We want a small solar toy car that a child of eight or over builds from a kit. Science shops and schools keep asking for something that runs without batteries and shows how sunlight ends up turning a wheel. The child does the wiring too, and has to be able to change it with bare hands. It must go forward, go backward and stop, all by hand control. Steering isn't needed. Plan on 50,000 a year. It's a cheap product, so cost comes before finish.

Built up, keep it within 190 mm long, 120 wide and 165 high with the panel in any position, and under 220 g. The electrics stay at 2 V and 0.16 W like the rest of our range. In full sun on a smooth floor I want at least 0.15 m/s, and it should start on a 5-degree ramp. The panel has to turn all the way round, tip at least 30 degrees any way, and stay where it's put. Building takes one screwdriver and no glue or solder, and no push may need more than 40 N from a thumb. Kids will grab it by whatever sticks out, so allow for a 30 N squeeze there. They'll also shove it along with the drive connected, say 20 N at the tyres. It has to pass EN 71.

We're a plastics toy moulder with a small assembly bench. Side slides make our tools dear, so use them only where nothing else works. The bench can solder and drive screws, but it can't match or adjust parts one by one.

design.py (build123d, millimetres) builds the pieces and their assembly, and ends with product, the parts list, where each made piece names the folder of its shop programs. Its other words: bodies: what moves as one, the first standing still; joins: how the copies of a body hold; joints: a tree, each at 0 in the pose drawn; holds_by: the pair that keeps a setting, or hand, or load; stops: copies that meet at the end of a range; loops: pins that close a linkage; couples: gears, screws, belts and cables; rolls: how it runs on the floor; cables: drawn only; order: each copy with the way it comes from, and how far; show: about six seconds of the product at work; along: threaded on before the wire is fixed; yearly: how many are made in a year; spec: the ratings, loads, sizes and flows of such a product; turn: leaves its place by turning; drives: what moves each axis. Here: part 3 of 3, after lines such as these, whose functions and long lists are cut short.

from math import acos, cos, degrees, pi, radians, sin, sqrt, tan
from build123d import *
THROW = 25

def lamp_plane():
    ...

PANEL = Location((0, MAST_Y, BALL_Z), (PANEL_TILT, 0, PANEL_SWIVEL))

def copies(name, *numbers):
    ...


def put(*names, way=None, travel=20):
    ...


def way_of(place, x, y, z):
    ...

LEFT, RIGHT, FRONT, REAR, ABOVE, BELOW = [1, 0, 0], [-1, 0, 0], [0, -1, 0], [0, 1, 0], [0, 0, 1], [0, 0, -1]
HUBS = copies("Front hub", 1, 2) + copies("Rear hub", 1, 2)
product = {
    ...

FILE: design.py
    "order": [
        {"group": "motor", "steps": [put("Motor-1", "Motor rotor-1"), put("Capacitor-1", way=RIGHT)]},
        {"group": "rear shaft", "steps": [put("Rear shaft-1"), put("Output gear-1", way=LEFT, travel=30)]},
        {"group": "gearbox", "steps": [
            put("Gear case-1"), put(*copies("Gear pin", 1, 2), way=LEFT), put("@motor", way=RIGHT), put(*copies("Motor screw", 1, 2), way=LEFT),
            put("Pinion-1", way=LEFT), put("Motor cover-1", way=RIGHT),  # the pinion is pressed on while the shaft's far end can still be backed
            put("First gear-1", way=LEFT), put("Second gear-1", way=LEFT), put("@rear shaft", way=LEFT, travel=40), put("Gear lid-1", way=LEFT, travel=30),
            put(*copies("Unit screw", 1, 2), way=LEFT)]},
        {"group": "board", "steps": [put("Contact board-1"), put("Slide switch-1", "Slide knob-1", way=REAR)]},
        {"group": "switch", "steps": [
            put("Switch drum-1"), put("@board", way=REAR), put("Lever-1", way=REAR),
            put("Switch back-1", way=REAR), put(*copies("Unit screw", 3, 4), way=REAR), put("Dial sticker-1", way=FRONT)]},
        *[{"group": f"link {k}", "steps": [put(f"Link-{k}"), put(*copies("Block spring", k, k + 2), way=ABOVE)]} for k in (1, 2)],  # soldered away from the plastic
        {"group": "terminal block", "steps": [put("Terminal cover-1"), put("@link 1", way=BELOW), put("@link 2", way=BELOW), put("Terminal base-1", way=BELOW)]},
        {"group": "panel", "steps": [
            put("Panel frame-1"), put("Solar module-1", way=way_of(PANEL, 0, 0, -1)), put("Panel tray-1", way=way_of(PANEL, 0, 0, -1))]},
        {"group": "mast", "steps": [put("@panel"), put("Mast-1", way=way_of(PANEL, 0, 0, -1))]},  # the mast is held by its neck to snap it in, and then by its foot to plant it
        *[{"group": f"wheel {k + 1}", "steps": [put(hub), put(f"Tyre-{k + 1}", way=(RIGHT, LEFT)[k % 2], travel=25)]} for k, hub in enumerate(HUBS)],
        {"group": "front axle", "steps": [
            put("Front bracket-1"), put("Front shaft-1", way=LEFT, travel=70), put("@wheel 1", way=RIGHT), put("@wheel 2", way=LEFT),
            put("Wheel screw-1", way=RIGHT, travel=25), put("Wheel screw-2", way=LEFT, travel=25)]},
        put("Body-1"), put(*copies("Body spring", 1, 2, 3, 4), way=ABOVE),  # the bench presses the springs in before packing
        put("@gearbox", way=BELOW, travel=40), put("@front axle", way=BELOW, travel=40),
        put("@wheel 3", way=RIGHT), put("@wheel 4", way=LEFT), put("Wheel screw-3", way=RIGHT, travel=40), put("Wheel screw-4", way=LEFT, travel=40),
        put("Nose-1", way=ABOVE, travel=40), put("Rear fender left-1", "Rear fender right-1", way=ABOVE, travel=30),
        put("Front fender left-1", "Front fender right-1", way=ABOVE), put("Lamp sticker left-1", "Lamp sticker right-1", way=list(lamp_plane().z_dir)),
        put("@switch", way=ABOVE, travel=30), put("@terminal block", way=ABOVE), put("@mast", way=ABOVE, travel=30),
    ],
    "show": [
        {"move": {"panel.lean": 40}, "seconds": 0.5},
        {"move": {"panel.lean": 0, "panel.turn": -45}, "seconds": 0.6},
        {"move": {"panel.turn": 0}, "seconds": 0.4},
        {"move": {"switch": THROW}, "seconds": 0.3},
        {"move": {"rear axle": 540}, "seconds": 1.7, "steady": True},
        {"move": {"switch": -THROW}, "seconds": 0.5},
        {"move": {"rear axle": 0}, "seconds": 1.7, "steady": True},
        {"move": {"switch": 0}, "seconds": 0.3},
    ],
    "spec": {"grams": 200, "volts": 2, "watts": 0.16},
}
